Households with pets and hard floors want the floor vacuumed and wiped daily without handling dust each time. We need a robot vacuum and mop with a bagless dock that empties the robot. It must map rooms, also in the dark, pass under sofas and touch furniture lightly. The dock stands against a hallway wall.

We sell online only, at about 299 USD, so the set may cost 95 USD to make. The parcel is thrown about, and a return costs us the margin. Owners must be able to clean the roller, filter and cloth without tools, and change the battery with a screwdriver.

The maker is a small-appliance moulder. Its largest press closes with 400 t. Assembly is by hand, with at most five kinds of screw on the line.

| Need | Target or limit |
|---|---|
| Volume | 50,000 sets a year |
| Robot | up to 340 mm across, 110 mm high |
| Dock | up to 160 mm wide, 360 mm high, 280 mm out from the wall with its cord |
| Mass of the set | up to 5 kg |
| Cleaning on one charge | 1 h |
| Dock supply | 220 V, 620 W, plug to AS/NZS 3112 |
| Sealed suction of the robot | at least 7 kPa |
| Dust in the robot / in the dock | at least 200 ml / 0.8 l |
| Water | at least 150 ml |
| Lumps that the dock must pass | 14 mm |
| Door sills | 10 mm |
| Drop in its box | 0.8 m |
| Safety | IEC 60335-1 and 60335-2-2 |

---

**An hour, a sofa and a parcel**

Three 18650 cells hold 10.8 V × 2.6 Ah = 28 Wh, so an hour allows an average of 28 W. A fourth cell would cost money and floor space, so I stay with three.

I budget 4.5 kg: 2.3 for the robot and 2.2 for the dock. By estimate, about 1.8 kg of that is moulded shell with walls of 2 to 2.2 mm. At 3 mm it would be 2.6 kg and the set 5.3 kg, so the walls stay thin and get ribs.

**The canister overhangs the robot**

A canister 124 mm across beside an 88 mm suction motor needs 212 mm of width, and only 160 is allowed. So I stack them: the motor stands in the foot of a tower, and the canister sits above and ahead of it in a collar. The collar's underside is at 88 mm, the robot's rear deck at 78, so the robot parks with 25 mm of its tail under the collar. A canister wholly behind the robot would add that much to the parked length.

**Seeing in the dark**

A camera in the bumper would keep the robot at 78 mm, but it is blind at night. A turning laser range finder needs a turret, which brings the height to 99 mm. A small motor turns the head by a round belt at 28.5 : 4, so 5 turns a second need 2,140 rpm of its 3,500. A ball bearing carries the head; the drive is rated 3 mN m there, and the drag is still to be measured. Slip rings would wear and come back as returns, so two coils carry the power and light carries the data.

The bumper moves 3.5 mm on two light springs. Its vanes reach the beams of their light gates after 1.5 mm. To stop from 0.31 m/s in the 2 mm that remain would take 2.3 × 0.31² / (2 × 0.002) = 55 N, more than the tyres can brake. So the controller must slow the robot when its sensors see furniture; the touch on what they miss is to be measured.

**Wheels that reach down**

A sill lifts the body, so the wheels must follow the floor. Vertical slides would need rails, which collect hair. Instead each gearcase is the suspension arm: it swings 20° on one 3 mm pin, and the axle drops about 23 mm. The spring pulls with 10.7 N, 40 mm above the pivot, which gives 10.7 × 40 / 64 = 6.7 N at the tyre. Half the robot's weight is 11 N, so the arms rest on their upper stops on a flat floor.

A bought gearmotor would not double as an arm. A plain brushed motor and three moulded spur stages do, and serve the cost aim. The ratio is (49/13)² × 45/12 = 53, so 90 rpm at the 66 mm wheel gives 0.31 m/s. At the rated 0.16 N m the wheels push with 2 × 0.16 / 0.033 = 9.7 N, 43% of the robot's weight. At the peak of 0.5 N m the tyres slip first. The axle runs in a sintered bush and in the acetal cover.

**A roller that finds the floor**

The 134 mm roller and its drive fill the space between the wheel wells. A fixed roller would lose the floor or jam on carpet, so its deck trails from two pins 39 mm ahead and floats 2 mm down and 3.4 mm up. Its own weight presses it down, without a spring. A brushed motor turns it at 1,200 rpm through 7.5 : 1, rated 0.05 N m and peaking at 0.2; the demand of deep carpet is to be tested. The driven end has a sealed ball bearing against hair. The guard's front is a ramp that stays behind the tyres' outline, so a sill meets the tyres before the guard.

A bought 50 : 1 gearmotor turns the side brush, rated 0.025 N m against an estimated 0.02. The brush sweeps 7 mm past the shell's side.

**Air through the robot**

The blower's 44 mm wheel at 45,000 rpm has a tip speed of 104 m/s. ρu² is 12.9 kPa, of which a small fan keeps about 0.6: 8 kPa. A silicone bellows joins the floating deck to the bin. A flap shuts the bin's emptying port; its leaf is 2 mm thick, as 34 × 12 mm at 8 kPa is 3.3 N.

**Dust without a bag**

A filter alone would clog within a few emptyings. The dock's air enters the canister at a tangent, passes a steel mesh and then twelve small cones, and only then a washable foam. The cones' inlets total 12 × 4.3 × 4.4 = 227 mm². They cost flow, which I accept for the separation.

The supply delivers 18 W, so the mains motor may take 600 W. A motor wound for 220 V needs only a relay, which serves the cost aim. It runs only when robot and canister are in place.

In a drop at an assumed 40 g, the 0.71 kg motor presses with 280 N on about 500 mm² of its lower rubber ring: 0.56 MPa. Hard mounts would pass that shock to the ducts.

**Water on the way to the cloth**

The tank fills the corner behind the right wheel well and lifts out. A slit valve in its floor shuts when it leaves its coupling. A drip feed would wet the floor in the dock, so a peristaltic pump meters the water and shuts the hose when it stops.

**What 50,000 a year pays for**

At this volume moulds pay. The chassis covers about 690 cm²; at 0.4 t/cm² it needs 276 t, so it can be one piece.

- ABS makes the robot's shells, bin and tank and the dock's canister, and PC the windows and the dump door.
- The safety standard tests plastics round the mains for fire, so V0 grades go there: PC-ABS for the tower, PP for the ducts, which are welded from two halves because no core could leave their bends.
- Gearcases are PA6, and gears acetal.
- Axles are cold-headed; turning 100,000 a year would waste steel and time.
- The foam gaskets and foam filters are cut on steel-rule dies.

Motors, pump, blower, sensors, bearings and battery are bought.

**Leads that follow the arms**

One main board lies across the front with its sockets round the edge. The wheel leads end in a free bow, so the arms can drop. Two 3 mm hoses run from tank to pump and from pump to mop. The battery's lead is long enough for the pack to come out before its plug is pulled.

**Built up from the chassis, opened by hand**

Deck, wheel modules, fan and board go into the chassis, then the upper housing goes on with six screws from below. The top panel then clips on over the window through which the upper leads are plugged. In the dock, the ducts slide in from behind and the back closes on six screws.

Bin, tank, mop plate and canister come off by hand. The roller guard is held by four snap arms. The side brush has one screw, the battery cover two.

**Check against the brief**

- Robot: met over the body, 308 mm from the rubbing strip to the tail and 99 high. The side brush reaches past the strip at the front right: its stiff arms by about 5 mm, its soft tufts by about 42. That makes 349 mm across this corner, over the limit until the tufts bend aside. Does the buyer count soft tufts? If so, they must be 10 mm shorter, and sweep 3 mm short of the shell's side.
- Dock: met, 138 wide, 325 high, 248 out with the cord's bend.
- Mass: 4.5 kg estimated, to be weighed.
- One hour: missed with every motor at its rating, about 43 W, which gives 39 minutes. So the controller slows the blower to 30,000 rpm on bare floor. Its power falls with the cube of the speed to 22 × (30 / 45)³ = 6.5 W, and the motors then take 43 - 22 + 6.5 = 27.5 W. That leaves only 0.5 W of the 28 for the electronics, so the hour holds only if the other motors average less than their ratings, which is to be tested. The blower's suction falls to 8 × (30 / 45)² = 3.6 kPa meanwhile; if it then picks up too little, the pack needs 43 / 10.8 = 4 Ah for the motors and some more for the electronics, which costs money and room.
- Supply: 220 V and the plug are met. 600 + 18 = 618 W leaves 2 W for the supply's losses, so it would have to be 90% efficient, which small supplies seldom are. Charging must therefore pause while the suction motor runs; input to be tested.
- Suction: 8 kPa at the blower at full speed; at the roller, through all seals, to be tested.
- Dust in the robot: met, 235 ml under the filter.
- Dust in the dock: met, about 1 l below the cyclone's skirt. The room round the cyclone does not count, so a shedding dog means frequent emptying.
- Water: met, about 166 ml.
- Lumps: met by the dock. From its nose into the canister the lowest opening is 16 mm, and the gap round the cyclone's skirt is 14.5 mm. A skirt 3 mm larger in radius would leave 11.5 mm, and a larger lump would stay above it until the cyclone is lifted out. The small skirt may cost some separation, which is to be tested. The robot's own bin port is only 12 mm high, so larger lumps stay in the bin. A higher port would leave its flap no room to swing. Whether owners may tip those lumps out by hand is a question for the buyer.
- Sills: a 10 mm sill passes under the bumper, whose underside is 10.5 mm above the floor. When the bumper sinks by its play, 10.5 - 0.3 = 10.2 mm remain, which leaves 0.2 mm for tolerances. For this its retainer is only 1.3 mm thick: at 2 mm its underside would be at 9.8 mm, and the sill would meet its bevel before the wheels can lift the body. The climb, and the thin retainer in a drop, are still to be tested.
- Drop and safety standards: to be tested.
- Care without tools: met for filter and cloth, missed for the roller. The barbs of its guard are square, so they don't pull out as the mop plate's ramped ones do, and the guard has no finger release. Two of its arms must get finger tabs that free them. The tabs' shape is still to be worked out: only 2.8 mm part the rear arms from the chassis, too little for a finger, and the deck must still be free to rise. A ramp could let go in a drop, since the guard also stops the deck's rise and that load pulls on the barbs; their hold there and on carpet is to be tested.
- Battery by screwdriver: met.
- Press and screws: met, with four kinds of screw.
- Volume: every moulded piece has its own tool; line capacity to be tested.
- Cost: not costed; a parts and labour list must be set against the 95 USD before release. Brushed motors, moulded gear trains and the three-cell pack serve it.

One more weak spot lies outside the table. With a dry tank the robot's balance point is only about 1 mm behind the axle, by estimate. The cloth or the small tail wheel carries the rear, and the front caster carries little. The balance must be worked out from weighed parts, and the nose needs ballast if the caster lifts as the robot starts.

The model that follows doesn't have the finger tabs yet, and its release waits for them; the tufts and the bin port wait for the buyer.

design.py (build123d, millimetres) builds the pieces and their assembly, and ends with product, the parts list, where each made piece names the folder of its shop programs. Its other words: bodies: what moves as one, the first standing still; joins: how the copies of a body hold; joints: a tree, each at 0 in the pose drawn; after: joints that move first; stops: copies that meet at the end of a range; couples: gears, screws, belts and cables; followers: pushed along until they touch; springs: their two ends; cables: drawn only; order: each copy with the way it comes from, and how far; show: about six seconds of the product at work; bends: pressed aside as the other moves; limbs: a latch, tab or flap that bends as part of its piece; yearly: how many are made in a year; spec: the ratings, loads, sizes and flows of such a product; drives: what moves each axis. Part 1 of 5:

FILE: design.py
"""Lidar robot vacuum and mop, parked at its bagless emptying dock. The robot faces -y; its left side is +x."""
import math
from functools import cache

from build123d import *


# ---------------------------------------------------------------- sizes of the robot
WALL = 2
DRAFT = 1
CORNER = WALL / 2  # radius of the inside corners between moulded walls
SHUT_OFF = 3  # least lean of an edge at which the halves of a mould meet
BODY_R = 152
BODY_LEAN = 1.5
FLOOR = 12  # underside of the chassis
FLOOR_TOP = FLOOR + WALL
FLOOR_FRONT_R = 144
SEAM = 17
DECK = 74  # underside of the upper housing's deck
DECK_TOP = DECK + WALL
TOP = DECK_TOP + WALL
HEIGHT = 99
PANEL_R = 142
LID_R = 146.3
PANEL_SEAM = [(150, -19.5), (75.5, 45.5)]
VENT_D, VENT_ROWS, VENT_COLUMNS = 2.8, 11, 11
VENT_Z, VENT_RISE, VENT_START, VENT_STEP = 34.5, 3.35, 5, 2.05  # the last two in degrees behind the axle
LINER, LINER_Z, LINER_ANGLES = 2, 51, (10, 20.6)  # open-cell foam behind the vents
KEY_Y, KEY_W, KEY_H = -115, 29, 14
KEY_BOARD_Z, KEY_TRAVEL, PLUNGER_D = 66, 0.25, 3.5
KEY_BOSSES = [(-28, KEY_Y), (28, KEY_Y)]

# Thread-forming screws for plastics: thread, pilot, clearance, boss
BIG, BIG_PILOT, BIG_CLEAR, BIG_BOSS, BIG_L = 2.9, 2.3, 3.2, 6.4, 9.5
SMALL, SMALL_PILOT, SMALL_CLEAR, SMALL_BOSS, SMALL_L = 2.2, 1.7, 2.5, 4.6, 6.5
TOWERS = [(46, -99), (-46, -99), (134, 10), (-134, 10), (45, 134), (-56, 131)]
TOWER_TOP = 64
PANEL_HOOKS = [(60, -118, -1), (-60, -118, -1), (128, -38, -1), (-128, -38, -1), (60, 36, 1), (-60, 36, 1)]
PANEL_CATCH = 68
MAGNETS = [(112, 56), (-112, 56)]
LID_GRIP = (30, 141.5, 72)  # finger recess behind the lid: width, front, floor

BUMPER_Y = -2  # its centre, at rest
BUMPER_R, BUMPER_WALL, BUMPER_LEAN = 152.4, 2.4, 2.3
BUMPER_FOOT = FLOOR_TOP + 0.3
BUMPER_END = -4
BUMPER_TRAVEL, BUMPER_YAW, FLAG_GAP = 3.5, 0.9, 1.5  # back, degrees to each side, and from a flag to its beam
BUMPER_SWING = 1.3  # how far its middle goes back when it swings about one post
BUMPER_LIP_R = 137
GUIDE_R, GUIDE_D, GUIDE_ANGLE = 133, 7.4, 35  # two posts run in closed slots; a hit on one flank swings the bumper about the other post
SPACER_R, SPACER_ANGLE = 140.5, 76  # two more hold the retainer's ends and float clear of the chassis
RETAINER_Z = 10.5  # a sill of 10 passes below, even when the bumper sinks by its play
STRIP_R, STRIP_Z, STRIP_H, STRIP_ANGLE = 154, 19.5, 6, 81
FRONT_WINDOW = (98, 38, 49)  # width, height, height of its middle
SIDE_WINDOW, SIDE_WINDOW_Y = (49, 25, 46.5), -68.5  # as seen from the side
SIDE_WINDOW_ANGLE = 62.5
PANE = 1.2
BUMPER_SPRING_X, BUMPER_SPRING_Z, BUMPER_SPRING_Y, BUMPER_SPRING_L = 54, 30, -139, 19
GATE_X, GATE_Y = 80, -107  # light gates
FRONT_EYE_Y, FRONT_EYE_X, SIDE_EYE_R, EYE_Z = -131, 33, 133, 64  # infrared modules
CLIFFS = [(127, -17.5), (127, 17.5), (127.5, -67), (127.5, 67)]  # radius, degrees from the front; the outer pair looks down ahead of the tyres

TRACK, WHEEL_D, WHEEL_W, HUB_D = 224, 66, 16, 56
AXLE_Z = WHEEL_D / 2
# Spur stages as module, pinion, wheel
WHEEL_STAGES = [(0.5, 13, 49), (0.5, 13, 49), (0.6, 12, 45)]
ROLLER_STAGES = [(0.8, 12, 45), (0.8, 13, 26)]
SHIFT = 0.3
SPAN = [m * (a + b) / 2 for m, a, b in WHEEL_STAGES]
GEAR_U = [0, SPAN[0], SPAN[0] + SPAN[1], sum(SPAN)]  # motor, two pins, axle
ARM_X = TRACK / 2 - WHEEL_W / 2 - 1.5  # outer face of the gearcase
ARM_HALF, ARM_DEEP = 16.3, 15.6
PIVOT_Y, PIVOT_Z, PIVOT_D, PIVOT_SEAT, PIVOT_R = 64, 21, 3, 2.92, 4.3
PIVOT = (GEAR_U[3] - PIVOT_Y, PIVOT_Z - AXLE_Z)  # in the gearcase
DROP = 20  # degrees
ARM_SCREWS = [(38.6, 13.4), (38.6, -13.4), (-10, 2)]
LUG, STRIKER = (-8, 28), (-8, 30)
LUG_D, LUG_L, LUG_BARB, LUG_BARB_W, LUG_NECK = 4, 7.5, 0.9, 2, 4.2  # the spring's loop lies on the neck, behind a barb
SPRING_X, SPRING_POST_Y, SPRING_WIRE = 90.5, -14, 0.7
WELL_X, WELL_ROOF = 81.3, AXLE_Z + ARM_HALF  # inner wall and roof over the arm
MODULE_BOSSES, MODULE_SPIGOT = [(127, -20), (92, -24), (107.7, 68)], 5
DROP_SWITCH, DROP_TRAVEL = (83.6, 38.2, 57.7), 4  # the striker meets it at 15.5 degrees of drop and trips it at 17.5
PIN_FLOAT = 0.25  # of the second gear's pin in the cover, each way along the arm
AXLE_D, AXLE_SEAT_D = 5, 4.5  # the seat's knurl passes through the bush

CASTER_Y, CASTER_TRAIL, CASTER_D, CASTER_W, CASTER_TURN = -111, 9, 22, 13, 45
CASTER_ROOF, CASTER_TOP, STEM_D, CASTER_PIN_SEAT = 30.3, 41, 4, 2.92
SKID, KEEL_Z = (99, -58), 3.5
TAIL_Y, TAIL_Z, TAIL_D, TAIL_W = 141, 5.5, 9, 10  # the tail wheel carries the rear when the mop is off
BRUSH_AT, BRUSH_R, BRUSH_TURN, BRUSH_ARM = (-87, -90), 72, -63, 35  # it sweeps 7 past the robot's side and clears the caster
BRUSH_MOTOR = (-8, 20)  # from the brush's axis
BRUSH_EARS = [(12, -4), (-10, 39.5)]

ROLLER_Y, ROLLER_D, ROLLER_L, JOURNAL_L = 4, 36, 134, 5.5
ROLLER_Z = ROLLER_D / 2
HOOD_R, GUARD_Z, GUARD_HALF, DRIVER_L, BEARING_BOSS = 19.5, 2.5, 24.5, 6.5, 3
DECK_END, DECK_IDLE = 65, -75.5
IDLER_ANGLE, MOTOR_ANGLE = 110, 155
# The deck trails from two pins, and its weight presses the roller on the floor: 2 down and 3.4 up at the roller
DECK_PIVOT, DECK_ARMS, DECK_PIN_SEAT, DECK_EYE, DECK_SINK, DECK_LIFT = (-35, 20), (-66, 40), 2.92, 3.1, 3, 5  # the last two in degrees
DECK_STOPS, DECK_STOP_Y, DECK_HALF = (-71, 49), 35, 26.1
DECK_EARS = [(-23, 18.5), (29, 18.5)]
FRONT_HOOKS, REAR_HOOKS = ([(x, ROLLER_Y + s * GUARD_HALF, s) for x in (-46, 31)] for s in (-1, 1))
FRONT_CATCH, REAR_CATCH = 21, 16
INLET_W, INLET_H, INLET_Z, NECK_END = 50, 16, 38, 32
YOKE_Y, YOKE_T = 47, 1.8  # the wall that holds the far end of the bellows

BIN_X, BIN_Y, BIN_W, BIN_L = -7, 92, 78, 82  # 235 ml under the filter
BIN_LEDGE, BIN_TOP, BIN_WALL, FILTER_H = 57, 75.5, 1.8, 9
PORT_W, PORT_H, PORT_Z = 26, 18, 30  # emptying port
BIN_PORT = (34, 12, 28)  # width, height, height of its middle: low enough for its flap to swing level in the duct
FLAP_LEAF = 2  # thickness of that flap where it spans the port
PORT_DUCT, PORT_DUCT_Z, PORT_RIM, PORT_GAP, PORT_LEAN = (41, 22.4), 31.2, 3, 2.4, 8  # the duct between them, and its wedge-shaped joint with the bin
REAR_W, REAR_TOP = 92, 66
HOMING_X, HOMING_Y, HOMING_Z = 5, 147.6, 59.5  # the two receivers that steer the robot backward into the dock
CONTACT_X, CONTACT_Z = 34, 44
FAN_AT, FAN_D, FAN_TOP = (65, 96), 56, 61
FAN_POSTS = [(99, 100), (55, 61)]
FAN_DUCT_X, FAN_DUCT_Z = BIN_X + BIN_W / 2 + 4.5, FAN_TOP + 1.8  # its flange and its underside
TANK = [(-49.6, 47), (-49.6, 125), (-76, 125), (-106, 100), (-124, 72), (-78.5, 72), (-78.5, 47)]
TANK_TOP, FILLER, TANK_OUTLET, TANK_VENT, VALVE_D = 72.4, (-66, 109), (-61, 54), (-63, 58), 7
TANK_GRIPS = [(-90, 87), (-73, 87)]
SUMP, SUMP_FLOOR = [(-66, 59), (-47.5, 40.5), (-33, 40.5)], 7.6  # it takes the tank's coupling and hose, and drains what is spilt
PUMP_AT, PUMP_EARS = (52, 46), [(-19, 3.5), (21, 0)]
MOP_R, MOP_Z, MOP_RAMP, MOP_LAND = 144, 3.5, 5, 1  # the ramp ends in a land, not in an edge
TAPE, TAPE_Y = (110, 20, 0.6), (83, 112)
MOP_HOOKS = [(-16, 41, -1), (8, 41, -1), (-28, 139, 1), (28, 139, 1)]
DRIP, PUMP_PORTS = (21, 44.5), [(-5.5, 19), (-1.5, 21)]
BATTERY_AT, BATTERY = (-18, -55), (69, 55.5, 19)  # three 18650 cells side by side
BATTERY_BOSSES, BATTERY_PLUG, BATTERY_LEAD = [(-61, -60), (25, -60)], (16, -49), 64
SPEAKER_AT = (58, -64)
BOARD_Y, BOARD_Z, BOARD_W, BOARD_L, PCB = -66, 48, 150, 52, 1.6
BOARD_HOLES = [(-66, 20), (66, 20), (66, -20), (-45, -12)]
# Where the sockets stand on the main board
MAIN_SOCKETS = {"left wheel": (70.5, 7), "left drop": (70.5, -5), "speaker": (70.5, -12.3), "roller": (61, 10), "blower": (61, 0), "pump": (61, -10), "rear": (54, 18),
                "right wheel": (-70.5, 7), "right drop": (-70.5, -5), "side brush": (-70.5, -12.3), "lidar motor": (-61, 10), "lidar": (-61, 0),
                **{name: (x, -21.5) for name, x in (("right gate", -53), ("right wall", -42), ("cliff 3", -31), ("cliff 1", -21), ("keys", -9), ("front", 5),
                                                    ("cliff 2", 18), ("cliff 4", 28), ("left wall", 39), ("left gate", 50))}}

LIDAR_Y, TURRET_D, HEAD_D, HEAD_TURN = -41, 76.6, 59, 76
POST_COUNT, POST_W = 4, 7
LIDAR_Z, BELT_Z, BELT_D = 61, 68, 1.5
LIDAR_MOTOR, LIDAR_MOTOR_ANGLE = 50, 160
LIDAR_BOSS_R, LIDAR_BOSS_ANGLES = 44, (90, 210, 330)
ROTOR_PITCH_R, PULLEY_PITCH_R = 28.5, 4
ROTOR_Z = 72
HEAD_BOSSES = [(-22, 8), (22, 8)]
HEAD_BOARD, HEAD_BOARD_Y, HEAD_SOCKET_X = (34, 15), 12, 11
LENS_X, LENS_Z = 5.7, 85

# ---------------------------------------------------------------- sizes of the dock, from the canister's axis
DOCK_Y = 194
DOCK_W, DOCK_H, DOCK_WALL, DOCK_DRAFT = 138, 325, 2.2, 0.6
BACK, LOW_BACK, BACK_STEP = 150, 147, 90
TOWER_H, TOWER_FRONT, LOW_FRONT, FOOT_H = 317, 22, 1, 1.5
COLLAR_LOW, COLLAR_TOP = 88, 132
LAMP_Z, LINE_Z, LINE_W = 98, 106, 50
GRILLE_Y, GRILLE_Z, GRILLE_PITCH, GRILLE_RISE, GRILLE_COLUMNS, GRILLE_ROWS = 86, 116.5, 4.9, 3, 11, 15
FACE_W, FACE_Z, FACE_FRONT, FACE_BACK = 124, (5, 84), -4, 4
NOSE_W, NOSE_Z, NOSE_FRONT = 92, (12, 56), -38
FACE_BOSSES = [(-54, 12), (54, 12), (-54, 52), (54, 52)]
BEACON_Z, BEACON_X, BEACON_Y, BEACON_SOCKET = 71, 27, 22, 15
PLUNGER_OUT, PLUNGER_IN = 3.5, 2.5  # what a dock contact can still move, with the robot parked
PLUNGER_SEAT, PLUNGER_GUIDE = -28, -19.5  # floor of its spring's pocket, end of its guide
SEAT_Z = 101
DUCT_Y, DUCT_W, DUCT_DEEP, DUCT_WALL = 96, 28, 14, 1.8  # ducts and motor room
RISER_X, MOTOR_X, MOTOR_D, MOTOR_ROOM, MOTOR_ROOM_R = -49.5, 15, 88, (6, 97), 48.5
BOOT_X, BOOT_W, BOOT_H, INLET_LEVEL, OUTLET_LEVEL = 41, 24, 16, 238, 302
DUCT_BOSSES = [(0, 287), (0, 232), (-18, 150)]
BACK_BOSSES = [(-20, 298), (16, 270), (-17, 109), (46, 109)]
LOW_BOSSES = [(RISER_X, 24, 119.5), (55, 24, 134)]  # x, z, and y of the tip
RISER_GAP, REED_AT, REED_OFFSET = 1.4, (0, 30), 5  # the magnet lies over one end of the reed
SUPPLY_AT, CONTROL_AT, CORD_AT = (-25, 160), (0, 230), (24, 130)
SUPPLY_HOLES = [(x, z) for x in (-16.5, 16.5) for z in (-31.5, 31.5)]
CONTROL_W, CONTROL_L = 96, 54
CONTROL_HOLES = [(x, z) for x in (-43.5, 43.5) for z in (-22.5, 22.5)]
CONTROL_SOCKETS = {"mains": (30, -19), "supply in": (14, -19), "motor": (41, 4), "supply out": (-22, -21), "contacts": (-32, -21), "beacon": (-43, -8), "lamp": (-43, 3), "reed": (-43, 11)}
FEET = [(x, y) for x in (-52, 52) for y in (16, 134)]

CAN_R, CAN_TOP, CAN_STEP, CAN_FOOT, CAN_NECK_R = 62, 288, 118, 108, 52
DOOR_PIN, DOOR_OPEN = (-55.3, 105.8), 80
DOOR_PIN_SEAT, DOOR_PIN_EYE, KNUCKLE_R, KNUCKLE_X, DOOR_LUG_X = 2.42, 2.6, 2.6, 12, 16.2
DOOR_R, DOOR_RIM, DOOR_RIM_H, DOOR_RIM_END = 58.4, 2.4, 7, 28  # a rim keeps the door flat on its gasket; it ends that many degrees from the hinge
LATCH_W, LATCH_TOP, LATCH_Z = 22, 151, 136
LATCH_KNEE, LATCH_FLARE = 143, 2.5  # the tab's end stands off the canister, for a fingertip
FILTER_RIBS, FILTER_RIB_R, FILTER_SQUEEZE = 8, (22, 50.5), 1.5  # in the canister's lid
CAP_R, CAP_LOW = 63.5, 291.5
TWIST, BAYONET_Z, BAYONET_PIN_X, COVER_TOP = 9, 282.5, 55.4, 292.6  # lid and cyclone each lock by a clockwise twist
HANDLE_R, HANDLE_LOW, HANDLE_PIN = 50, 314.5, (5.5, 319.75)
CONES, CONE_WALL = 12, 1.1
CONE_ROWS = [(264, 35.5, 8.6), (244, 32.6, 5.4), (214, 31.9, 4)]  # height, radius of the centre, radius
PACK_R, PACK_TOP = 45.8, 270
MESH_R, MESH_T, MESH_Z, MESH_H = 38.7, 0.4, 217.6, 24.9
MESH_HOLE, MESH_COLUMNS, MESH_ROWS, MESH_RISE = 1.7, 62, 8, 2.4
SKIRT_R, SKIRT_Z, FUNNEL_TOP, TUBE_R, TUBE_TOP = 44.5, 208, 216, 15.5, 180  # lumps of 14 fall past the skirt

CUT = Mode.SUBTRACT
SIDES = (1, -1)


# ---------------------------------------------------------------- sketches
def tan(degrees):
    return math.tan(math.radians(degrees))


def polar(radius, degrees, about=(0, 0)):
    return about[0] + radius * math.cos(math.radians(degrees)), about[1] + radius * math.sin(math.radians(degrees))


def moved(points, by):
    return [(x + by[0], y + by[1]) for x, y in points]


def outline(points, r=0):
    """A polygon with its corners rounded to r; a point may bring its own radius."""
    face = Face(Wire.make_polygon([(p[0], p[1], 0) for p in points]))
    face = face if face.normal_at().Z > 0 else -face
    for p in points:
        if radius := p[2] if len(p) > 2 else r:
            face = face.fillet_2d(radius, [min(face.vertices(), key=lambda v: math.dist((v.X, v.Y), p[:2]))])
    return face


def rect(x0, x1, y0, y1, r=0):
    return outline([(x0, y0), (x1, y0), (x1, y1), (x0, y1)], r)


def plate(w, h, at=(0, 0), r=0):
    return rect(at[0] - w / 2, at[0] + w / 2, at[1] - h / 2, at[1] + h / 2, r)


def disc(d, at=(0, 0)):
    return Face(Wire.make_circle(d / 2, Plane((at[0], at[1], 0))))


def discs(d, places):
    return [disc(d, at) for at in places]


def hexagon(flats):
    return outline([polar(flats / math.sqrt(3), 60 * k) for k in range(6)])


def wrap(*circles, grow=0):
    """A taut band round circles (x, y, radius), given anticlockwise."""
    circles = [(x, y, r + grow) for x, y, r in circles]
    pairs = list(zip(circles, circles[1:] + circles[:1]))
    normals = [math.degrees(math.atan2(b[1] - a[1], b[0] - a[0]) - math.acos((a[2] - b[2]) / math.dist(a[:2], b[:2]))) for a, b in pairs]
    edges = []
    for k, (a, b) in enumerate(pairs):
        start, sweep = normals[k - 1], (normals[k] - normals[k - 1]) % 360
        edges += [Edge.make_three_point_arc(*[polar(a[2], start + sweep * t, a) for t in (0, 0.5, 1)]),
                  Edge.make_line(polar(a[2], normals[k], a), polar(b[2], normals[k], b))]
    return Face(Wire(edges))


def band(path, width, r):
    """A strip of one width along a path, with its bends rounded to r on the centre line."""
    ways = [(Vector(*b) - Vector(*a)).normalized() for a, b in zip(path, path[1:])]
    sides = {1: [], -1: []}
    for p, a, b in zip(path, ways[:1] + ways, ways + ways[-1:]):
        mitre, turn = Vector(-a.Y - b.Y, a.X + b.X) / (1 + a.dot(b)), a.cross(b).Z
        for s in SIDES:
            bend = r - s * math.copysign(width / 2, turn) if abs(turn) > 1e-6 else 0
            sides[s].append((p[0] + s * mitre.X * width / 2, p[1] + s * mitre.Y * width / 2, bend))
    return outline(sides[-1] + sides[1][::-1])


def inset(face, by):
    return Face(face.outer_wire().offset_2d(-by, kind=Kind.INTERSECTION))


def teeth(module, count, shift):
    """An involute spur gear, 20 degrees, with a tooth on +x and the backlash of moulded teeth."""
    pitch = module * count / 2
    base, root, tip = pitch * math.cos(math.radians(20)), pitch - (1.25 - shift) * module, pitch + (1 + shift) * module

    def involute(radius):
        angle = math.acos(min(base / radius, 1))
        return math.tan(angle) - angle

    def half(radius):
        return math.degrees((math.pi / 2 + 2 * shift * tan(20) - 0.12) / count + involute(pitch) - involute(radius))

    edges, flank = [], (root, (root + tip) / 2 + 0.2 * module, tip)
    for k in range(count):
        mid, step = 360 * k / count, 360 / count
        edges += [Edge.make_three_point_arc(*[polar(r, mid - half(r)) for r in flank]),
                  Edge.make_line(polar(tip, mid - half(tip)), polar(tip, mid + half(tip))),
                  Edge.make_three_point_arc(*[polar(r, mid + half(r)) for r in flank[::-1]]),
                  Edge.make_line(polar(root, mid + half(root)), polar(root, mid + step - half(root)))]
    return Face(Wire(edges))


def meshed(stage, pinion_turn, line):
    """How far the wheel of a stage is turned to mesh with its pinion; line: the way from pinion to wheel."""
    _, pinion, wheel = stage
    return line + 180 + 180 / wheel + (line - pinion_turn) * pinion / wheel


# ---------------------------------------------------------------- features
def drafted(sketch, start, end, draft=DRAFT, axis="Z"):
    """The sketch, lying at start, extruded to end and narrowing by draft. Along Y it is drawn in (x, z), along X in (y, z)."""
    plane, sign = {"Z": (Plane.XY, 1), "Y": (Plane.XZ, -1), "X": (Plane.YZ, 1)}[axis]
    start, end = sign * start, sign * end
    solid = Solid.extrude(Pos(0, 0, start) * sketch.face(), (0, 0, end - start))
    if draft:
        walls = [f for f in solid.faces() if abs(f.normal_at().Z) < 0.5]
        solid = solid.draft(walls, Plane((0, 0, start), z_dir=(0, 0, end - start)), draft)
    return solid.transform_shape(Matrix(plane.location.wrapped.Transformation()))


def pad(sketches, start, end, draft=DRAFT, axis="Z", mode=Mode.ADD):
    sketches = sketches if isinstance(sketches, list) else [sketches]
    add([drafted(s, start, end, draft, axis) for s in sketches], mode=mode)


def pocket(sketches, start, end, draft=DRAFT, axis="Z"):
    pad(sketches, start, end, draft, axis, CUT)


def basin(sketch, start, end, draft=DRAFT, axis="Z"):
    """The room of a pocket, with the corners round its floor rounded."""
    room = drafted(sketch, start, end, draft, axis)
    return room.fillet(CORNER, room.faces().sort_by(getattr(Axis, axis))[-1 if end > start else 0].edges())


def edges_at(shape, *points):
    """The edge nearest to each point."""
    return [min(shape.edges(), key=lambda edge: edge.distance_to(point)) for point in points]


def holes(d, places, start, end, axis="Z"):
    pocket(discs(d, places), start, end, 0, axis)


def spun(profile, start=0, angle=360, at=(0, 0)):
    """A profile of (radius, height) revolved about z."""
    return Pos(*at) * Rot(0, 0, start) * Solid.revolve(Plane.XZ * outline(profile), angle, Axis.Z)


def turn(profile, mode=Mode.ADD, **place):
    add(spun(profile, **place), mode=mode)


def block(x0, x1, y0, y1, z0, z1):
    return Solid.make_box(x1 - x0, y1 - y0, z1 - z0, Plane((x0, y0, z0)))


def bosses(places, root, tip, big=True, axis="Z", deep=None, taper=0):
    """Screw bosses with their pilots cored from the tip."""
    way = math.copysign(1, tip - root)
    pad(discs(BIG_BOSS if big else SMALL_BOSS, places), tip, root, -DRAFT, axis)
    pocket(discs(BIG_PILOT if big else SMALL_PILOT, places), tip, tip - way * (deep or min(abs(tip - root), 9 if big else 6.5)), taper, axis)


def posts(places, root, tip, axis="Z"):
    """Tall bosses on a wall whose far face is at root, cored out from that face."""
    way = math.copysign(1, tip - root)
    pad(discs(7, places), tip, root, -DRAFT, axis)
    pocket(discs(3.9, places), tip - way * 8.5, root, -DRAFT, axis)
    holes(BIG_PILOT, places, tip, tip - way * 8.5, axis)


def screw_wells(places, root, tip, axis="Z"):
    """Hollow towers, at whose far end a screw's head bears."""
    way = math.copysign(1, tip - root)
    pad(discs(9.8, places), tip, root, -DRAFT, axis)
    pocket(discs(6.5, places), tip - way * WALL, root, -DRAFT, axis)
    holes(BIG_CLEAR, places, tip, tip - way * WALL, axis)


def hooks(places, root, catch, ramp=0, taper=SHUT_OFF + 1):
    """Snap arms 8 wide at (x, y, side), with a barb toward that side of y. With a ramp on the barb's back they pull out again.
    They taper, as the mould's halves shut off along their sides."""
    up = math.copysign(1, catch - root)
    for x, y, s in places:
        shape = [(-0.25, root), (0, catch - 0.3 * ramp * up), (0.8, catch + 0.7 * ramp * up), (0.7, catch + (0.5 + 0.7 * ramp) * up), (-0.3, catch + 2.8 * up), (-1.2, catch + 2.8 * up), (-1.5, root)]
        add(drafted(outline([(y + s * u, z) for u, z in shape]), x - 5, x + 5, 0, "X") & drafted(plate(8, 10, (x, y)), root, catch + 4 * up, taper))


def lead_in(d, places, mouth, way, deep=0.4):
    """A chamfer at the mouth of bores that run from there along z, that way."""
    pocket(discs(d + 2 * deep * tan(30), places), mouth, mouth + way * (deep + 0.1), 30)


def hook_slots(places, grow=0):
    return [plate(8.6 + 2 * grow, 2.4 + 2 * grow, (x, y - s)) for x, y, s in places]


def hook_notches(places, width=10):
    """Through these the mould reaches the barbs."""
    return [plate(width, 10, (x, y + s * 4.75)) for x, y, s in places]


def on_rim(radius, degrees, y=0):
    """A place on the robot at an angle from its front, toward its left; there -y points outward."""
    return Pos(0, y) * Rot(0, 0, degrees) * Pos(0, -radius)


def xy(place):
    return place.position.X, place.position.Y


# ---------------------------------------------------------------- body of the robot
GUIDES, SPACERS = ([xy(on_rim(r, s * a, BUMPER_Y)) for s in SIDES] for r, a in ((GUIDE_R, GUIDE_ANGLE), (SPACER_R, SPACER_ANGLE)))
BOARD_POSTS = moved(BOARD_HOLES, (0, BOARD_Y))
LIDAR_BOSSES = [polar(LIDAR_BOSS_R, a) for a in LIDAR_BOSS_ANGLES]
SIDE_EYES = [on_rim(SIDE_EYE_R, s * SIDE_WINDOW_ANGLE) for s in SIDES]
EYE_BOSSES = [(s * FRONT_EYE_X, FRONT_EYE_Y) for s in SIDES] + [xy(eye * Pos(s * 13, 0)) for eye in SIDE_EYES for s in SIDES]
BATTERY_WELL = (BATTERY[0] + 3, BATTERY[1] + 2)
BATTERY_ROOF = FLOOR + BATTERY[2] + 2


def shell_r(z):
    return BODY_R - (z - SEAM) * tan(BODY_LEAN)


def make_chassis():
    drop_stop = PIVOT_Y + PIVOT_R * math.sin(math.radians(DROP)) - (PIVOT_Z - PIVOT_R * math.cos(math.radians(DROP)) - FLOOR_TOP) / tan(DROP)
    well_out, wheel_out = ARM_X + 1.2, TRACK / 2 + WHEEL_W / 2 + 3
    opening = [(WELL_X, -20), (ARM_X - 0.5, -20), (ARM_X - 0.5, -36), (wheel_out, -36), (wheel_out, 36), (well_out, 36), (well_out, drop_stop), (WELL_X, drop_stop)]
    modules = [(s * x, y) for s in SIDES for x, y in MODULE_BOSSES]
    with BuildPart() as chassis:
        pad(disc(2 * FLOOR_FRONT_R), FLOOR, FLOOR_TOP, 0)
        turn([(140, FLOOR), (148, FLOOR), (BODY_R, 15.7), (BODY_R, SEAM), (149.8, SEAM), (149.7, 19.5), (148.2, 19.5), (148, 15.5), (146.5, FLOOR_TOP), (140, FLOOR_TOP)], angle=180)
        pocket(rect(-25, 25, 140, 155), SEAM, 21, 0)  # the port's duct passes the lip
        # wells for caster and battery, open below
        pad(disc(47, (0, CASTER_Y)), FLOOR, CASTER_ROOF + WALL)
        pad(disc(8.4, (0, CASTER_Y)), CASTER_ROOF + 1, CASTER_TOP)
        add(basin(disc(43, (0, CASTER_Y)), FLOOR, CASTER_ROOF), mode=CUT)
        holes(STEM_D + 0.1, [(0, CASTER_Y)], CASTER_ROOF, CASTER_TOP)
        pad(plate(BATTERY_WELL[0] + 2 * WALL, BATTERY_WELL[1] + 2 * WALL, BATTERY_AT, 5), FLOOR, BATTERY_ROOF + WALL)
        add(basin(plate(*BATTERY_WELL, BATTERY_AT, 3), FLOOR, BATTERY_ROOF), mode=CUT)
        fillet(edges_at(chassis.part, (23.5, CASTER_Y, FLOOR_TOP), (BATTERY_AT[0] + BATTERY_WELL[0] / 2 + WALL, BATTERY_AT[1], FLOOR_TOP)), 0.8)  # all that the gap between the wells takes
        pocket(rect(BATTERY_PLUG[0] - BATTERY_LEAD - 2, BATTERY_PLUG[0], BATTERY_PLUG[1] - 8, BATTERY_PLUG[1] + 8, 2), BATTERY_ROOF, BATTERY_ROOF + WALL, 0)  # the battery's leads and plug
        turn([(0, 3), (3, 3), (13, FLOOR), (0, FLOOR)], at=SKID)
        turn([(0, 5), (2.3, 5), (10.2, FLOOR), (10.3, FLOOR_TOP), (0, FLOOR_TOP)], CUT, at=SKID)
        # cheeks of the tail wheel, and forks for the roller deck's pins
        pad([plate(2.6, 8, (s * (TAIL_W / 2 + 1.6), TAIL_Y)) for s in SIDES], FLOOR, TAIL_Z - 3)
        holes(CASTER_PIN_SEAT, [(TAIL_Y, TAIL_Z)], -9, 9, "X")
        for x in DECK_ARMS:
            pad([plate(2.8, 8, (x + s * 3.1, DECK_PIVOT[0])) for s in SIDES], FLOOR_TOP, DECK_PIVOT[1] + 4)
            holes(DECK_PIN_SEAT, [DECK_PIVOT], x - 5, x + 5, "X")
        # yoke for the bellows
        half, low = INLET_W / 2 + 3, INLET_Z - INLET_H / 2 - 3
        pad(plate(2 * half + 12, YOKE_T + 0.3, (BIN_X, YOKE_Y + YOKE_T / 2)), FLOOR_TOP, INLET_Z + 7, 0.55)
        fillet(edges_at(chassis.part, *[(BIN_X, y, FLOOR_TOP) for y in (YOKE_Y, YOKE_Y + YOKE_T)]), CORNER)
        pocket(outline([(BIN_X - half, low, 6), (BIN_X + half, low, 6), (BIN_X + half + 0.5, 55), (BIN_X - half - 0.5, 55)]), YOKE_Y - 1, YOKE_Y + 3, 0, "Y")
        # ribs that stiffen the floor
        ribs = [rect(26, 84, -44, -42.6), rect(-100, -66, -46.7, -45.3), rect(33, 34.4, -112, -42.6), rect(34, 84, -91, -89.6), rect(83, 84.4, -91, -42.6)]
        ribs += [rect(s * 139, s * 140.4, 17, 30) for s in SIDES]
        pad(ribs, FLOOR_TOP, 22)
        # seats for bin, tank, fan and speaker
        seats = [plate(24, 1.4, (BIN_X + 22, BIN_Y - BIN_L / 2 - 0.2)), plate(1.4, 40, (BIN_X + BIN_W / 2 + 0.2, BIN_Y)), plate(1.4, 40, (BIN_X - BIN_W / 2 - 0.2, BIN_Y))]
        seats += [plate(10, 1.4, (-31, BIN_Y + BIN_L / 2 + 0.2)), inset(tank_outline(), -0.5) - inset(tank_outline(), 0.7) - rect(-84, WALL + 0.3 - WELL_X, 66, 71.3)]
        pad(seats, FLOOR_TOP, 16.5, 0)
        pad(band([(SUMP[0][0] - 0.8, SUMP[0][1] + 0.8), SUMP[1], (SUMP[2][0] + 1.1, SUMP[2][1])], 14, 10), FLOOR, SUMP_FLOOR - 1.6, 20)
        pocket(band(SUMP, 12, 10), FLOOR_TOP, SUMP_FLOOR, 20)
        pocket(band(SUMP, 12, 10), FLOOR_TOP, 17, 0)
        pocket(disc(6.1, TANK_OUTLET), SUMP_FLOOR, SUMP_FLOOR - 0.5, 0)
        holes(2.5, [(-43, SUMP[1][1])], SUMP_FLOOR, 0)
        pad(disc(41, FAN_AT), FLOOR_TOP, 24)
        add(basin(disc(37, FAN_AT), 24, FLOOR_TOP), mode=CUT)
        fillet(edges_at(chassis.part, (FAN_AT[0] + 20.5, FAN_AT[1], FLOOR_TOP)), CORNER)
        pad(disc(31.4, SPEAKER_AT), FLOOR_TOP, 17, 0)
        pocket(disc(28.3, SPEAKER_AT), 17, FLOOR_TOP + 1, 0)
        pocket(disc(24, SPEAKER_AT), FLOOR_TOP + 1, FLOOR_TOP, 0)
        holes(3, [SPEAKER_AT] + [polar(r, 360 * k / n, SPEAKER_AT) for r, n in ((5, 6), (9.5, 12)) for k in range(n)], FLOOR, FLOOR_TOP)
        # sockets for the cliff sensors, brackets for the bumper's springs
        pad([on_rim(*c) * plate(16.8, 10.8) for c in CLIFFS], FLOOR_TOP, 17, 0)
        pocket([on_rim(*c) * plate(14.2, 8.2) for c in CLIFFS], 17, FLOOR_TOP, 0)
        pocket([on_rim(*c) * plate(11, 5.4) for c in CLIFFS], FLOOR, FLOOR_TOP, 0)
        seat = BUMPER_SPRING_Y + BUMPER_SPRING_L
        for s in SIDES:
            tee = [(-5, 0), (5, 0), (5, 2), (0.9, 2), (0.9, 5), (-0.9, 5), (-0.9, 2), (-5, 2)]
            pad(outline(moved(tee, (s * BUMPER_SPRING_X, seat - 0.17))), FLOOR_TOP, BUMPER_SPRING_Z + 5, 0.75)
        # towers, posts and bosses
        screw_wells(TOWERS, FLOOR, TOWER_TOP)
        posts(BOARD_POSTS[:3], FLOOR, BOARD_Z)
        posts(FAN_POSTS, FLOOR, FAN_DUCT_Z)
        bosses(BOARD_POSTS[3:], BATTERY_ROOF + WALL, BOARD_Z)
        bosses(moved(BRUSH_EARS, BRUSH_AT) + moved(PUMP_EARS, PUMP_AT), FLOOR_TOP, 20, big=False)
        pad(discs(SMALL_BOSS + 0.4, BATTERY_BOSSES), FLOOR_TOP, 19.5)
        holes(SMALL_PILOT, BATTERY_BOSSES, FLOOR, 18.3)
        # openings
        pocket([outline([(s * x, y) for x, y in opening]) for s in SIDES], FLOOR, FLOOR_TOP, 0)
        mouth = [rect(WALL - WELL_X, WELL_X - WALL, ROLLER_Y - DECK_HALF - 0.8, ROLLER_Y + DECK_HALF + 1.2), rect(52.5, WELL_X - WALL, -28, 34.5)]
        pocket(mouth + hook_slots(MOP_HOOKS), FLOOR, FLOOR_TOP, 0)
        pocket([plate(GUIDE_D + 0.5, GUIDE_D + BUMPER_TRAVEL, (x, y + BUMPER_TRAVEL / 2), 3.6) for x, y in GUIDES], FLOOR, FLOOR_TOP, 0)
        pocket([plate(24, GUIDE_D + BUMPER_TRAVEL + 4, (x + math.copysign(6, x), y + BUMPER_TRAVEL / 2), 4) for x, y in SPACERS], FLOOR, FLOOR_TOP, 0)
        holes(BIG_CLEAR, modules, FLOOR, FLOOR_TOP)
        holes(MODULE_SPIGOT + 0.1, modules, FLOOR_TOP, FLOOR_TOP - 0.8)
        holes(12.4, [BRUSH_AT], FLOOR, FLOOR_TOP)
        holes(5, [DRIP], FLOOR, FLOOR_TOP)
    return chassis.part


def housing_room():
    return spun([(0, SEAM), (BODY_R - WALL, SEAM), (shell_r(DECK) - WALL, DECK, CORNER), (0, DECK)], angle=180)


def plug_window():
    """The leads of the upper housing are plugged into the main board through here, before the top panel goes on"""
    corners = [(-74, -94), (-38, -94), (-38, -103), (38, -103), (38, -94), (66, -94), (66, -72), (36, -72), (20, -84), (-20, -84), (-36, -72), (-50, -72), (-50, -47), (-74, -47)]
    return outline(corners, 3)


def make_upper_housing():
    skirt_r, skirt_low = 144.5, 26
    vents = [(shell_r(50) * math.sin(math.radians(VENT_START + (k + row % 2 / 2) * VENT_STEP)), VENT_Z + row * VENT_RISE)
             for row in range(VENT_ROWS) for k in range(VENT_COLUMNS - row % 2)]
    with BuildPart() as housing:
        turn([(0, SEAM), (BODY_R, SEAM), (shell_r(75), 75), (147.8, TOP), (LID_R + 0.4, TOP), (LID_R + 0.3, DECK_TOP), (0, DECK_TOP)], angle=180)
        add(housing_room(), mode=CUT)
        # the front half stands back behind the bumper
        turn([(0, DECK), (skirt_r - 2.85, DECK, CORNER), (skirt_r - WALL, skirt_low), (skirt_r, skirt_low), (skirt_r - 0.9, DECK_TOP), (0, DECK_TOP)], start=180, angle=180)
        for s in SIDES:
            pad(outline([(0, DECK), (0, skirt_low), (1.4, skirt_low), (2, DECK)]), s * (skirt_r - 3), s * (BODY_R - 1.8), 0, "X")
        ends = drafted(outline([(0, skirt_low), (0.55, TOP), (0, TOP)]), -160, 160, 0, "X")  # draft of the shell's ends
        add(ends - spun([(0, skirt_low), (skirt_r, skirt_low), (skirt_r - 0.9, DECK_TOP), (skirt_r - 0.9, TOP), (0, TOP)], start=90), mode=CUT)
        pocket([rect(-42, 42, -150, -130)] + [eye * rect(-20, 20, -15, 0) for eye in SIDE_EYES], skirt_low, EYE_Z - 1, DRAFT)
        pocket([plate(12, 20, (s * BUMPER_SPRING_X, -133)) for s in SIDES], skirt_low, BUMPER_SPRING_Z + 6)
        pocket([plate(7, 24, (s * GATE_X, -121)) for s in SIDES], skirt_low, 69)
        pocket(plate(REAR_W + 0.4, 20, (0, 149)), SEAM, REAR_TOP + 0.2)
        pad(rect(-BODY_R - 0.05, 1 - BODY_R, 0, 7), SEAM, SEAM + 3, 0)  # flat for the mould's gate
        # bosses, sockets and catches under the deck
        bosses(TOWERS, DECK, TOWER_TOP)
        bosses(moved(LIDAR_BOSSES, (0, LIDAR_Y)), DECK, LIDAR_Z + WALL)
        bosses(EYE_BOSSES, DECK, EYE_Z, big=False, deep=9)
        pad(plate(2 * KEY_W + 6, KEY_H + 6, (0, KEY_Y), 5), DECK, DECK - 1.6, 0)
        bosses(KEY_BOSSES, DECK, KEY_BOARD_Z + PCB, big=False, deep=5.5)
        pad(hook_slots(PANEL_HOOKS, 1.4), PANEL_CATCH, DECK, -DRAFT)
        pocket(hook_slots(PANEL_HOOKS), PANEL_CATCH, DECK_TOP, -DRAFT)
        pad([plate(14.8, 8.8, (s * GATE_X, GATE_Y)) for s in SIDES], DECK, DECK - 3, 0)
        pocket([plate(12.2, 6.2, (s * GATE_X, GATE_Y)) for s in SIDES], DECK - 3, DECK, 0)
        width, front, floor = LID_GRIP
        add(drafted(rect(-width / 2 - WALL, width / 2 + WALL, front - WALL, 160), DECK, floor - WALL) & spun([(0, SEAM), (BODY_R - 1, SEAM), (shell_r(DECK) - 1, DECK), (0, DECK)]))
        pocket(rect(-width / 2, width / 2, front, 160, 3), TOP, floor)
        pad(discs(12, MAGNETS), DECK, 71.5, 0)
        pad(discs(8.6, MAGNETS), 71.5, 68.5, 0)
        holes(8.8, MAGNETS, DECK_TOP, 73)
        holes(6.1, MAGNETS, 68.5, 71.5)
        # openings for turret, keys, bin and tank
        pocket([disc(TURRET_D + 0.8, (0, LIDAR_Y)), plate(BIN_W + 4.8, BIN_L + 4.8, (BIN_X, BIN_Y), 10.4), inset(tank_outline(), -0.5)], DECK, DECK_TOP, 0)
        pocket([rect(-55, -36, BIN_Y - BIN_L / 2 - 2.4, TANK[1][1] + 0.5), rect(-25, 25, 130, 138, 2)], DECK, DECK_TOP, 0)
        pocket(plug_window(), DECK, DECK_TOP, 0)
        pocket(plate(9, 49, (FAN_DUCT_X - 2, FAN_AT[1]), 1), DECK, DECK_TOP, 0)  # the fan duct's flange
        pocket(plate(2 * KEY_W - 9, KEY_H - 3, (0, KEY_Y), 2), DECK - 1.6, DECK_TOP, 0)
        pocket(plate(2 * KEY_W + 3, KEY_H + 3, (0, KEY_Y), 4), DECK_TOP, DECK - 0.2, 0)
        add([drafted(disc(VENT_D, at), s * (math.sqrt(147.4 ** 2 - at[0] ** 2) - 1), s * 155, 0, "X") for at in vents for s in SIDES], mode=CUT)
    return housing.part


def front_of_seam(gap):
    (x0, y0), (x1, y1) = PANEL_SEAM
    return outline([(-160, -160), (160, -160), (x0, y0 + gap), (x1, y1 + gap, 30), (-x1, y1 + gap, 30), (-x0, y0 + gap)])


def make_top_panel():
    with BuildPart() as panel:
        turn([(0, DECK_TOP), (PANEL_R, DECK_TOP), (PANEL_R - 0.1, TOP - 0.6), (PANEL_R - 0.8, TOP), (0, TOP)])
        pad(front_of_seam(0), DECK_TOP, TOP, 0, mode=Mode.INTERSECT)
        pocket([disc(TURRET_D + 1, (0, LIDAR_Y)), plate(2 * KEY_W, KEY_H, (0, KEY_Y), 3)], DECK_TOP, TOP, 0)
        hooks(PANEL_HOOKS, DECK_TOP, PANEL_CATCH - 0.05, taper=DRAFT)
    return panel.part


def make_bin_lid():
    with BuildPart() as lid:
        pad([disc(2 * PANEL_R), disc(2 * LID_R) & rect(-150, 150, 0, 150)], DECK_TOP, TOP, 0)
        pocket(front_of_seam(0.5), DECK_TOP, TOP, 0)
        pad(discs(8.4, MAGNETS), DECK_TOP, 73, 0)
        holes(6.1, MAGNETS, 73, DECK_TOP)
    return lid.part


def make_key():
    """One of the two keys; its round end lies toward +x."""
    half, flange = KEY_H / 2 - 0.25, DECK_TOP - 0.4
    with BuildPart() as key:
        pad(outline([(0.2, -half), (KEY_W - 0.25, -half, 2.8), (KEY_W - 0.25, half, 2.8), (0.2, half)]), flange, TOP + 0.2, 0)
        pad(outline([(0.2, -half - 1.5), (KEY_W + 0.9, -half - 1.5, 4), (KEY_W + 0.9, half + 1.5, 4), (0.2, half + 1.5)]), flange - 1.1, flange, 0)  # its end leaves room for the gate
        pocket(plate(KEY_W - 4, KEY_H - 4, (KEY_W / 2, 0), 1.5), flange - 1.1, DECK_TOP + 0.6, 0)
        stem, plunger_top = (KEY_W / 2, 0), KEY_BOARD_Z + PCB + 5
        pad(disc(6, stem), DECK_TOP + 0.6, plunger_top - 1, 1.5)
        holes(PLUNGER_D + 0.1, [stem], plunger_top - 1, plunger_top)
        pocket(disc(2.8, stem), plunger_top, DECK_TOP + 0.6)
    return key.part


def rear_room(grow=0):
    return spun([(0, SEAM), (BODY_R - WALL + grow, SEAM), (shell_r(DECK) - WALL + grow, DECK), (0, DECK)])


def port_seat(off=0):
    """The middle of the joint between bin and duct. It leans out at the top, so that the bin meets the gasket only at the end of its way down."""
    foot = 16.5
    return bin_wall(1, foot) * Rot(PORT_LEAN, 0, 0) * Pos(0, (PORT_DUCT_Z - foot) / math.cos(math.radians(PORT_LEAN + DRAFT)), off)


def port_duct(rim):
    return plate(PORT_DUCT[0] + 2 * rim, PORT_DUCT[1] + 2 * rim, (0, PORT_DUCT_Z), 2 + rim)

def make_rear_panel():
    """It carries the emptying port, the charging contacts and the homing receivers."""
    duct_end = BIN_Y + BIN_L / 2 + 1
    contacts = [(s * CONTACT_X, CONTACT_Z) for s in SIDES]
    face = outline([(-REAR_W / 2, SEAM), (REAR_W / 2, SEAM), (REAR_W / 2 - 0.9, REAR_TOP), (0.9 - REAR_W / 2, REAR_TOP)])
    with BuildPart() as panel:
        add((rear_room(WALL) - rear_room(-0.1)) & drafted(face, 130, 160, 0, "Y"))
        flange = drafted(rect(-REAR_W / 2 - 2, REAR_W / 2 + 2, 20, REAR_TOP + 2), 130, 160, 0, "Y") - drafted(rect(-REAR_W / 2 + 3, REAR_W / 2 - 3, 0, REAR_TOP - 2), 130, 160, 0, "Y")
        add((rear_room(-0.1) - rear_room(-1.6)) & flange)
        pad(port_duct(PORT_RIM - 0.1), BODY_R - WALL, duct_end, DRAFT, "Y")
        pad(port_duct(PORT_RIM - 0.1), BODY_R - WALL, BODY_R, DRAFT, "Y")
        pocket(port_duct(0), duct_end, BODY_R - WALL, DRAFT, "Y")
        add(port_seat() * block(-26, 26, -20, 20, -8, PORT_GAP), mode=CUT)
        pocket(plate(PORT_W, PORT_H, (0, PORT_Z), 4), BODY_R - WALL, BODY_R, 0, "Y")
        add([drafted(disc(10, at), 145, BODY_R - 1.5, 3, "Y") - rear_room(0.5) for at in contacts])
        pad(discs(8, contacts), 146.5, 143.5, DRAFT, "Y")
        holes(CONTACT_D - 0.07, contacts, 140, BODY_R, "Y")
        pocket(discs(CONTACT_D + 0.08, contacts), 143.5, 147.6, DRAFT, "Y")
        pad(plate(27, 11, (0, HOMING_Z), 1), HOMING_Y + 1.6, HOMING_Y - 2.5, DRAFT, "Y")
        pocket(plate(24.2, 8.2, (0, HOMING_Z)), HOMING_Y - 2.5, HOMING_Y, 0, "Y")
        pocket(discs(5, [(s * HOMING_X, HOMING_Z) for s in SIDES]), HOMING_Y, BODY_R, -DRAFT, "Y")
    return panel.part


CONTACT_D, CONTACT_KNURL = 4.5, (-6.5, -0.5)
CONTACT_PROFILE = [(0, -10), (1.95, -10), (CONTACT_D / 2, -9.7), (CONTACT_D / 2, 0), (4.25, 0), (4.25, 1.1), (3.85, 1.5), (0, 1.5)]


def make_charging_contact():
    with BuildPart() as contact:
        turn(CONTACT_PROFILE)
    return contact.part


def make_battery_cover():
    with BuildPart() as cover:
        pad([plate(BATTERY_WELL[0] + 5, BATTERY_WELL[1] + 5, BATTERY_AT, 5), wrap(*[(*at, 4.5) for at in BATTERY_BOSSES])], FLOOR, FLOOR - 1.6, 0)
        pad(plate(BATTERY_WELL[0] - 0.6, BATTERY_WELL[1] - 0.6, BATTERY_AT, 3), FLOOR, FLOOR + 1, 0)
        pocket(plate(BATTERY_WELL[0] - 7, BATTERY_WELL[1] - 7, BATTERY_AT, 2), FLOOR + 1, FLOOR, 0)
        pad([plate(1.2, BATTERY_WELL[1] - 6, (BATTERY_AT[0] + x, BATTERY_AT[1])) for x in (-18, 0, 18)], FLOOR, FLOOR + 1, 0)
        holes(SMALL_CLEAR, BATTERY_BOSSES, FLOOR - 1.6, FLOOR)
    return cover.part


# ---------------------------------------------------------------- bumper, drawn about its own centre
def bumper_r(z):
    return BUMPER_R - (z - BUMPER_FOOT) * tan(BUMPER_LEAN)


def bumper_cone(depth, low=BUMPER_FOOT, high=DECK_TOP + 0.4):
    """All that lies deeper than depth under the bumper's face."""
    return spun([(0, low), (bumper_r(low) - depth, low), (bumper_r(high) - depth, high), (0, high)], start=90)


def window_prism(side, grow, far=170):
    """The front window (side 0), the left or the right one, along the way that its slide draws."""
    width, height, z = SIDE_WINDOW if side else FRONT_WINDOW
    frame = plate(width + 2 * grow, height + 2 * grow, (SIDE_WINDOW_Y if side else 0, z), 4.5 + grow)
    return drafted(frame, side * 100, side * far, 0, "X") if side else drafted(frame, -125, -far, 0, "Y")


BUMPER_POSTS = moved(GUIDES + SPACERS, (0, -BUMPER_Y))


def guide_tabs(low, high, radius):
    """They reach inward to the two guiding posts."""
    return [drafted(wrap((x, y, 5.2), (x, y - 30, 6.5)) & disc(2 * radius), low, high, 0) for x, y in BUMPER_POSTS[:2]]


def make_bumper():
    lip, ledge = DECK_TOP + 0.4, BUMPER_FOOT + WALL
    spring_y = BUMPER_SPRING_Y - BUMPER_Y
    springs = [(s * BUMPER_SPRING_X, BUMPER_SPRING_Z) for s in SIDES]
    with BuildPart() as bumper:
        turn([(BUMPER_LIP_R, BUMPER_FOOT), (BUMPER_R, BUMPER_FOOT), (bumper_r(75.5), 75.5), (147.4, TOP + 0.4), (144.2, TOP + 0.4), (144, lip),
              (bumper_r(lip - 0.4) - BUMPER_WALL, lip - 0.4), (bumper_r(ledge + 1) - BUMPER_WALL, ledge + 1), (BUMPER_LIP_R, ledge - 0.4)], start=180, angle=180)
        add(block(-160, 160, BUMPER_END - BUMPER_Y, 10, 0, 90), mode=CUT)
        pocket([rect(s * 130, s * 146, -12, 0) for s in SIDES], BUMPER_FOOT, ledge + 2, 0)
        for side in (0, *SIDES):
            add(window_prism(side, 0) - bumper_cone(PANE), mode=CUT)
            add(window_prism(side, -3), mode=CUT)
        add(guide_tabs(BUMPER_FOOT, ledge - 0.4, BUMPER_LIP_R + 1))
        pad([wrap((x, y, 2.3), (x, y - 50, 3)) & disc(2 * BUMPER_R - WALL) for x, y in BUMPER_POSTS], ledge - 1, ledge + 3, 0)
        holes(SMALL_PILOT, BUMPER_POSTS, BUMPER_FOOT, ledge + 3)
        add([drafted(disc(6.5, at), spring_y, -145, -DRAFT, "Y") & bumper_cone(1) for at in springs])
        pad(discs(4, springs), spring_y, spring_y + 9, 1.5, "Y")
        add([drafted(plate(1.3, 5, (s * GATE_X, 65.5)), GATE_Y - BUMPER_Y - FLAG_GAP, -130, -0.75, "Y") & bumper_cone(1) for s in SIDES])
    return bumper.part


def make_bumper_retainer():
    with BuildPart() as retainer:
        turn([(136, RETAINER_Z), (147.2, RETAINER_Z), (BUMPER_R - 0.5, BUMPER_FOOT - 0.9), (BUMPER_R - 0.5, BUMPER_FOOT), (149.2, BUMPER_FOOT),
              (146.6, FLOOR - 0.2), (136.2, FLOOR - 0.2)], start=180, angle=180)
        add(block(-160, 160, BUMPER_END - BUMPER_Y, 10, 0, 90), mode=CUT)
        add(guide_tabs(RETAINER_Z, FLOOR - 0.2, BUMPER_LIP_R + 1))
        pad(discs(GUIDE_D, BUMPER_POSTS), RETAINER_Z, BUMPER_FOOT, 0)
        holes(4.8, BUMPER_POSTS, RETAINER_Z, FLOOR + 0.3)
        holes(SMALL_CLEAR, BUMPER_POSTS, RETAINER_Z, BUMPER_FOOT)
    return retainer.part


def make_bumper_strip():
    low, high = STRIP_Z, STRIP_Z + STRIP_H
    with BuildPart() as strip:
        turn([(bumper_r(low), low), (STRIP_R, low + 0.7), (STRIP_R - 0.2, high - 1), (bumper_r(high), high)], start=270 - STRIP_ANGLE, angle=2 * STRIP_ANGLE)
    return strip.part


def window_pane(side):
    with BuildPart() as pane:
        add((bumper_cone(0) - bumper_cone(PANE)) & window_prism(side, -0.4))
    return pane.part


def make_front_window():
    return window_pane(0)


def make_left_window():
    return window_pane(1)


def make_right_window():
    return window_pane(-1)


def coil(outer, wire, length):
    with BuildPart() as spring:
        pad(disc(outer), 0, length, 0)
        pocket(disc(outer - 2 * wire), 0, length, 0)
    return spring.part


BUMPER_COIL = dict(outer=5.5, wire=0.4, length=BUMPER_SPRING_L)


def make_bumper_spring():
    return coil(**BUMPER_COIL)


# ---------------------------------------------------------------- wheel modules; in the gearcase x runs from motor to axle, z inward
def arm_outline(grow=0):
    return wrap((*PIVOT, PIVOT_R), (GEAR_U[3], 0, ARM_HALF), (-1, 0, ARM_HALF), grow=grow)


MOTOR_SCREWS = [(0, 8.5), (0, -8.5)]
ARM_PINS = [(GEAR_U[1], 0), (GEAR_U[2], 0)]
ARM_AXLE = (GEAR_U[3], 0)


def mirrored(piece, plane):
    with BuildPart() as other:
        add(mirror(piece, plane, mode=Mode.PRIVATE))
    return other.part


@cache
def make_left_gearcase():
    with BuildPart() as case:
        pad(arm_outline(), ARM_DEEP, 0)
        pocket(arm_outline(-1.7), ARM_DEEP, WALL)
        pad(disc(6.6, PIVOT), WALL, ARM_DEEP)
        pad(disc(7, PIVOT), 0, -0.8, 0)
        bosses(ARM_SCREWS, WALL, ARM_DEEP, big=False, deep=7, taper=0.6)
        pad(disc(5, ARM_PINS[0]), WALL, 2.4, 0)
        pad(disc(5, ARM_PINS[1]), WALL, 6.2)
        pad(disc(12.6, ARM_AXLE), WALL, 6)
        pad(discs(4.4, ARM_PINS), 0, -0.8, 0)
        holes(1.95, ARM_PINS, 0.4, 6.2)  # blind, as in the cover
        holes(7.96, [ARM_AXLE], 0, 6)  # sintered bush 5 x 8 x 6, pressed in up to its flange
        holes(10.2, [ARM_AXLE], 0, 1)
        lead_in(7.96, [ARM_AXLE], 1, 1)
        holes(6.5, [(0, 0)], 0, WALL)  # the motor's boss
        holes(2.2, MOTOR_SCREWS, 0, WALL)
        holes(PIVOT_D + 0.1, [PIVOT], -0.8, ARM_DEEP)
        pocket(disc(PIVOT_D + 0.9, PIVOT), ARM_DEEP, WALL)  # the pivot bears on two short lands
    return case.part


def make_right_gearcase():
    return mirrored(make_left_gearcase(), Plane.XZ)


@cache
def make_left_gear_cover():
    outside = ARM_DEEP + WALL
    back, neck, tip = LUG[0] - LUG_D / 2, ARM_DEEP - LUG_NECK, ARM_DEEP - LUG_L
    barb = outline([(LUG[0], neck), (back - LUG_BARB, neck), (back - LUG_BARB, neck - 1), (back + 0.5, tip), (LUG[0], tip)])
    with BuildPart() as cover:
        pad([arm_outline(), wrap((LUG[0] + 4, 8, 8), (*STRIKER, 3))], ARM_DEEP, outside, 0)
        pad(arm_outline(-1.85) & rect(-6, 33, -20, 20), ARM_DEEP, ARM_DEEP - 1, 0)  # spigot
        pocket(arm_outline(-3) & rect(-7, 34, -20, 20), ARM_DEEP - 1, ARM_DEEP, 0)
        pad(disc(LUG_D, LUG), ARM_DEEP, tip)
        pad(barb, LUG[1] - LUG_BARB_W / 2, LUG[1] + LUG_BARB_W / 2, 0, "Y")
        pad(disc(5, STRIKER), outside, outside + 2.5, 0)
        pad(band([PIVOT, (-13.8, 2), (-9, 12), STRIKER], 1.8, 6), outside, outside + 2, 0)  # leads the spring's pull to the pivot
        pad(outline(moved([(-3, -12.6), (5, -11.2), (1, -1), (-1.5, -1)], LUG)), ARM_DEEP, ARM_DEEP - 2.5)  # stiffens the spring's lug
        pad(disc(7, PIVOT), outside, ARM_X - WELL_X - 0.4)
        pad(disc(5, ARM_PINS[0]), ARM_DEEP, 10)
        pad(disc(5, ARM_PINS[1]), ARM_DEEP, 15.2, 0)
        pad(disc(9, ARM_AXLE), outside, outside + 1.5, 0)
        pocket(disc(2.16, ARM_PINS[0]), 10, 16.6, 0.6)
        x, y = ARM_PINS[1]
        pocket(wrap((x - PIN_FLOAT, y, 2.03 / 2), (x + PIN_FLOAT, y, 2.03 / 2)), 15.2, 16.6, 0)  # a slot: this pin stands deep in the case, and only keeps the cover from turning
        holes(AXLE_SEAT_D + 0.08, [ARM_AXLE], ARM_DEEP, outside + 1.5)
        pocket(disc(AXLE_SEAT_D + 1.2, ARM_AXLE), ARM_DEEP, ARM_DEEP + 0.7, 35)
        holes(SMALL_CLEAR, ARM_SCREWS, ARM_DEEP, outside)
        holes(PIVOT_D + 0.1, [PIVOT], ARM_DEEP, 22)
        pocket(disc(PIVOT_D + 0.9, PIVOT), ARM_DEEP, outside + 0.4)
    return cover.part


def make_right_gear_cover():
    return mirrored(make_left_gear_cover(), Plane.XZ)


def pinion_of(stage):
    return teeth(stage[0], stage[1], SHIFT)


def wheel_of(stage):
    return teeth(stage[0], stage[2], -SHIFT)


def make_motor_pinion():
    with BuildPart() as pinion:
        pad(pinion_of(WHEEL_STAGES[0]), 2.3, 6.2, 0)
        pad(disc(4.4), 6.2, 7.2, 0)
        holes(1.95, [(0, 0)], 2.3, 6.2)  # blind: the shaft's end sets its height
        lead_in(1.95, [(0, 0)], 2.3, 1)
    return pinion.part


def cluster(wheel, pinion, low, step, high, bore):
    with BuildPart() as gear:
        pad(wheel, low, step, 0)
        pad(pinion, step, high, 0)
        holes(bore, [(0, 0)], low, high)
    return gear.part


def make_first_gear():
    return cluster(wheel_of(WHEEL_STAGES[0]), pinion_of(WHEEL_STAGES[1]), 2.6, 5.6, 9.8, 2.08)


def make_second_gear():
    return cluster(wheel_of(WHEEL_STAGES[1]), pinion_of(WHEEL_STAGES[2]), 6.4, 9.4, 15, 2.08)


def make_axle_gear():
    with BuildPart() as gear:
        pad(wheel_of(WHEEL_STAGES[2]), 10.4, 15, 0)
        pocket(disc(21), 15, 12.6, 0)
        pad(disc(8.4), 10.4, 6.2)
        pad(disc(8.4), 12.6, 15, 0)  # this end carries the gate and stands clear of the cover
        holes(AXLE_SEAT_D - 0.06, [(0, 0)], 6.2, 15)
        pocket(disc(AXLE_SEAT_D + 0.6), 6.2, 8.2, 10)  # lead-in
    return gear.part


AXLE_PROFILE = [(0, -15), (2.1, -15), (2.5, -14.6), (2.5, -1.7), (3.75, -1.7), (3.75, -0.2), (2.5, -0.2), (2.5, 6.05), (AXLE_SEAT_D / 2, 6.45),
                (AXLE_SEAT_D / 2, 18.6), (1.85, 19), (0, 19)]
AXLE_KNURLS = [(-14.5, -8.5), (8, 15)]


def make_wheel_axle():
    with BuildPart() as axle:
        turn(AXLE_PROFILE)
    return axle.part


def hub_blank():
    """The wheel's hub without its pockets, about its middle plane; +z is inward."""
    r, half = HUB_D / 2, WHEEL_W / 2
    return spun([(0, -half), (r - 0.2, -half), (r, -1), (r + 1, -1), (r + 1, 1), (r, 1), (r - 0.2, half), (0, half)])
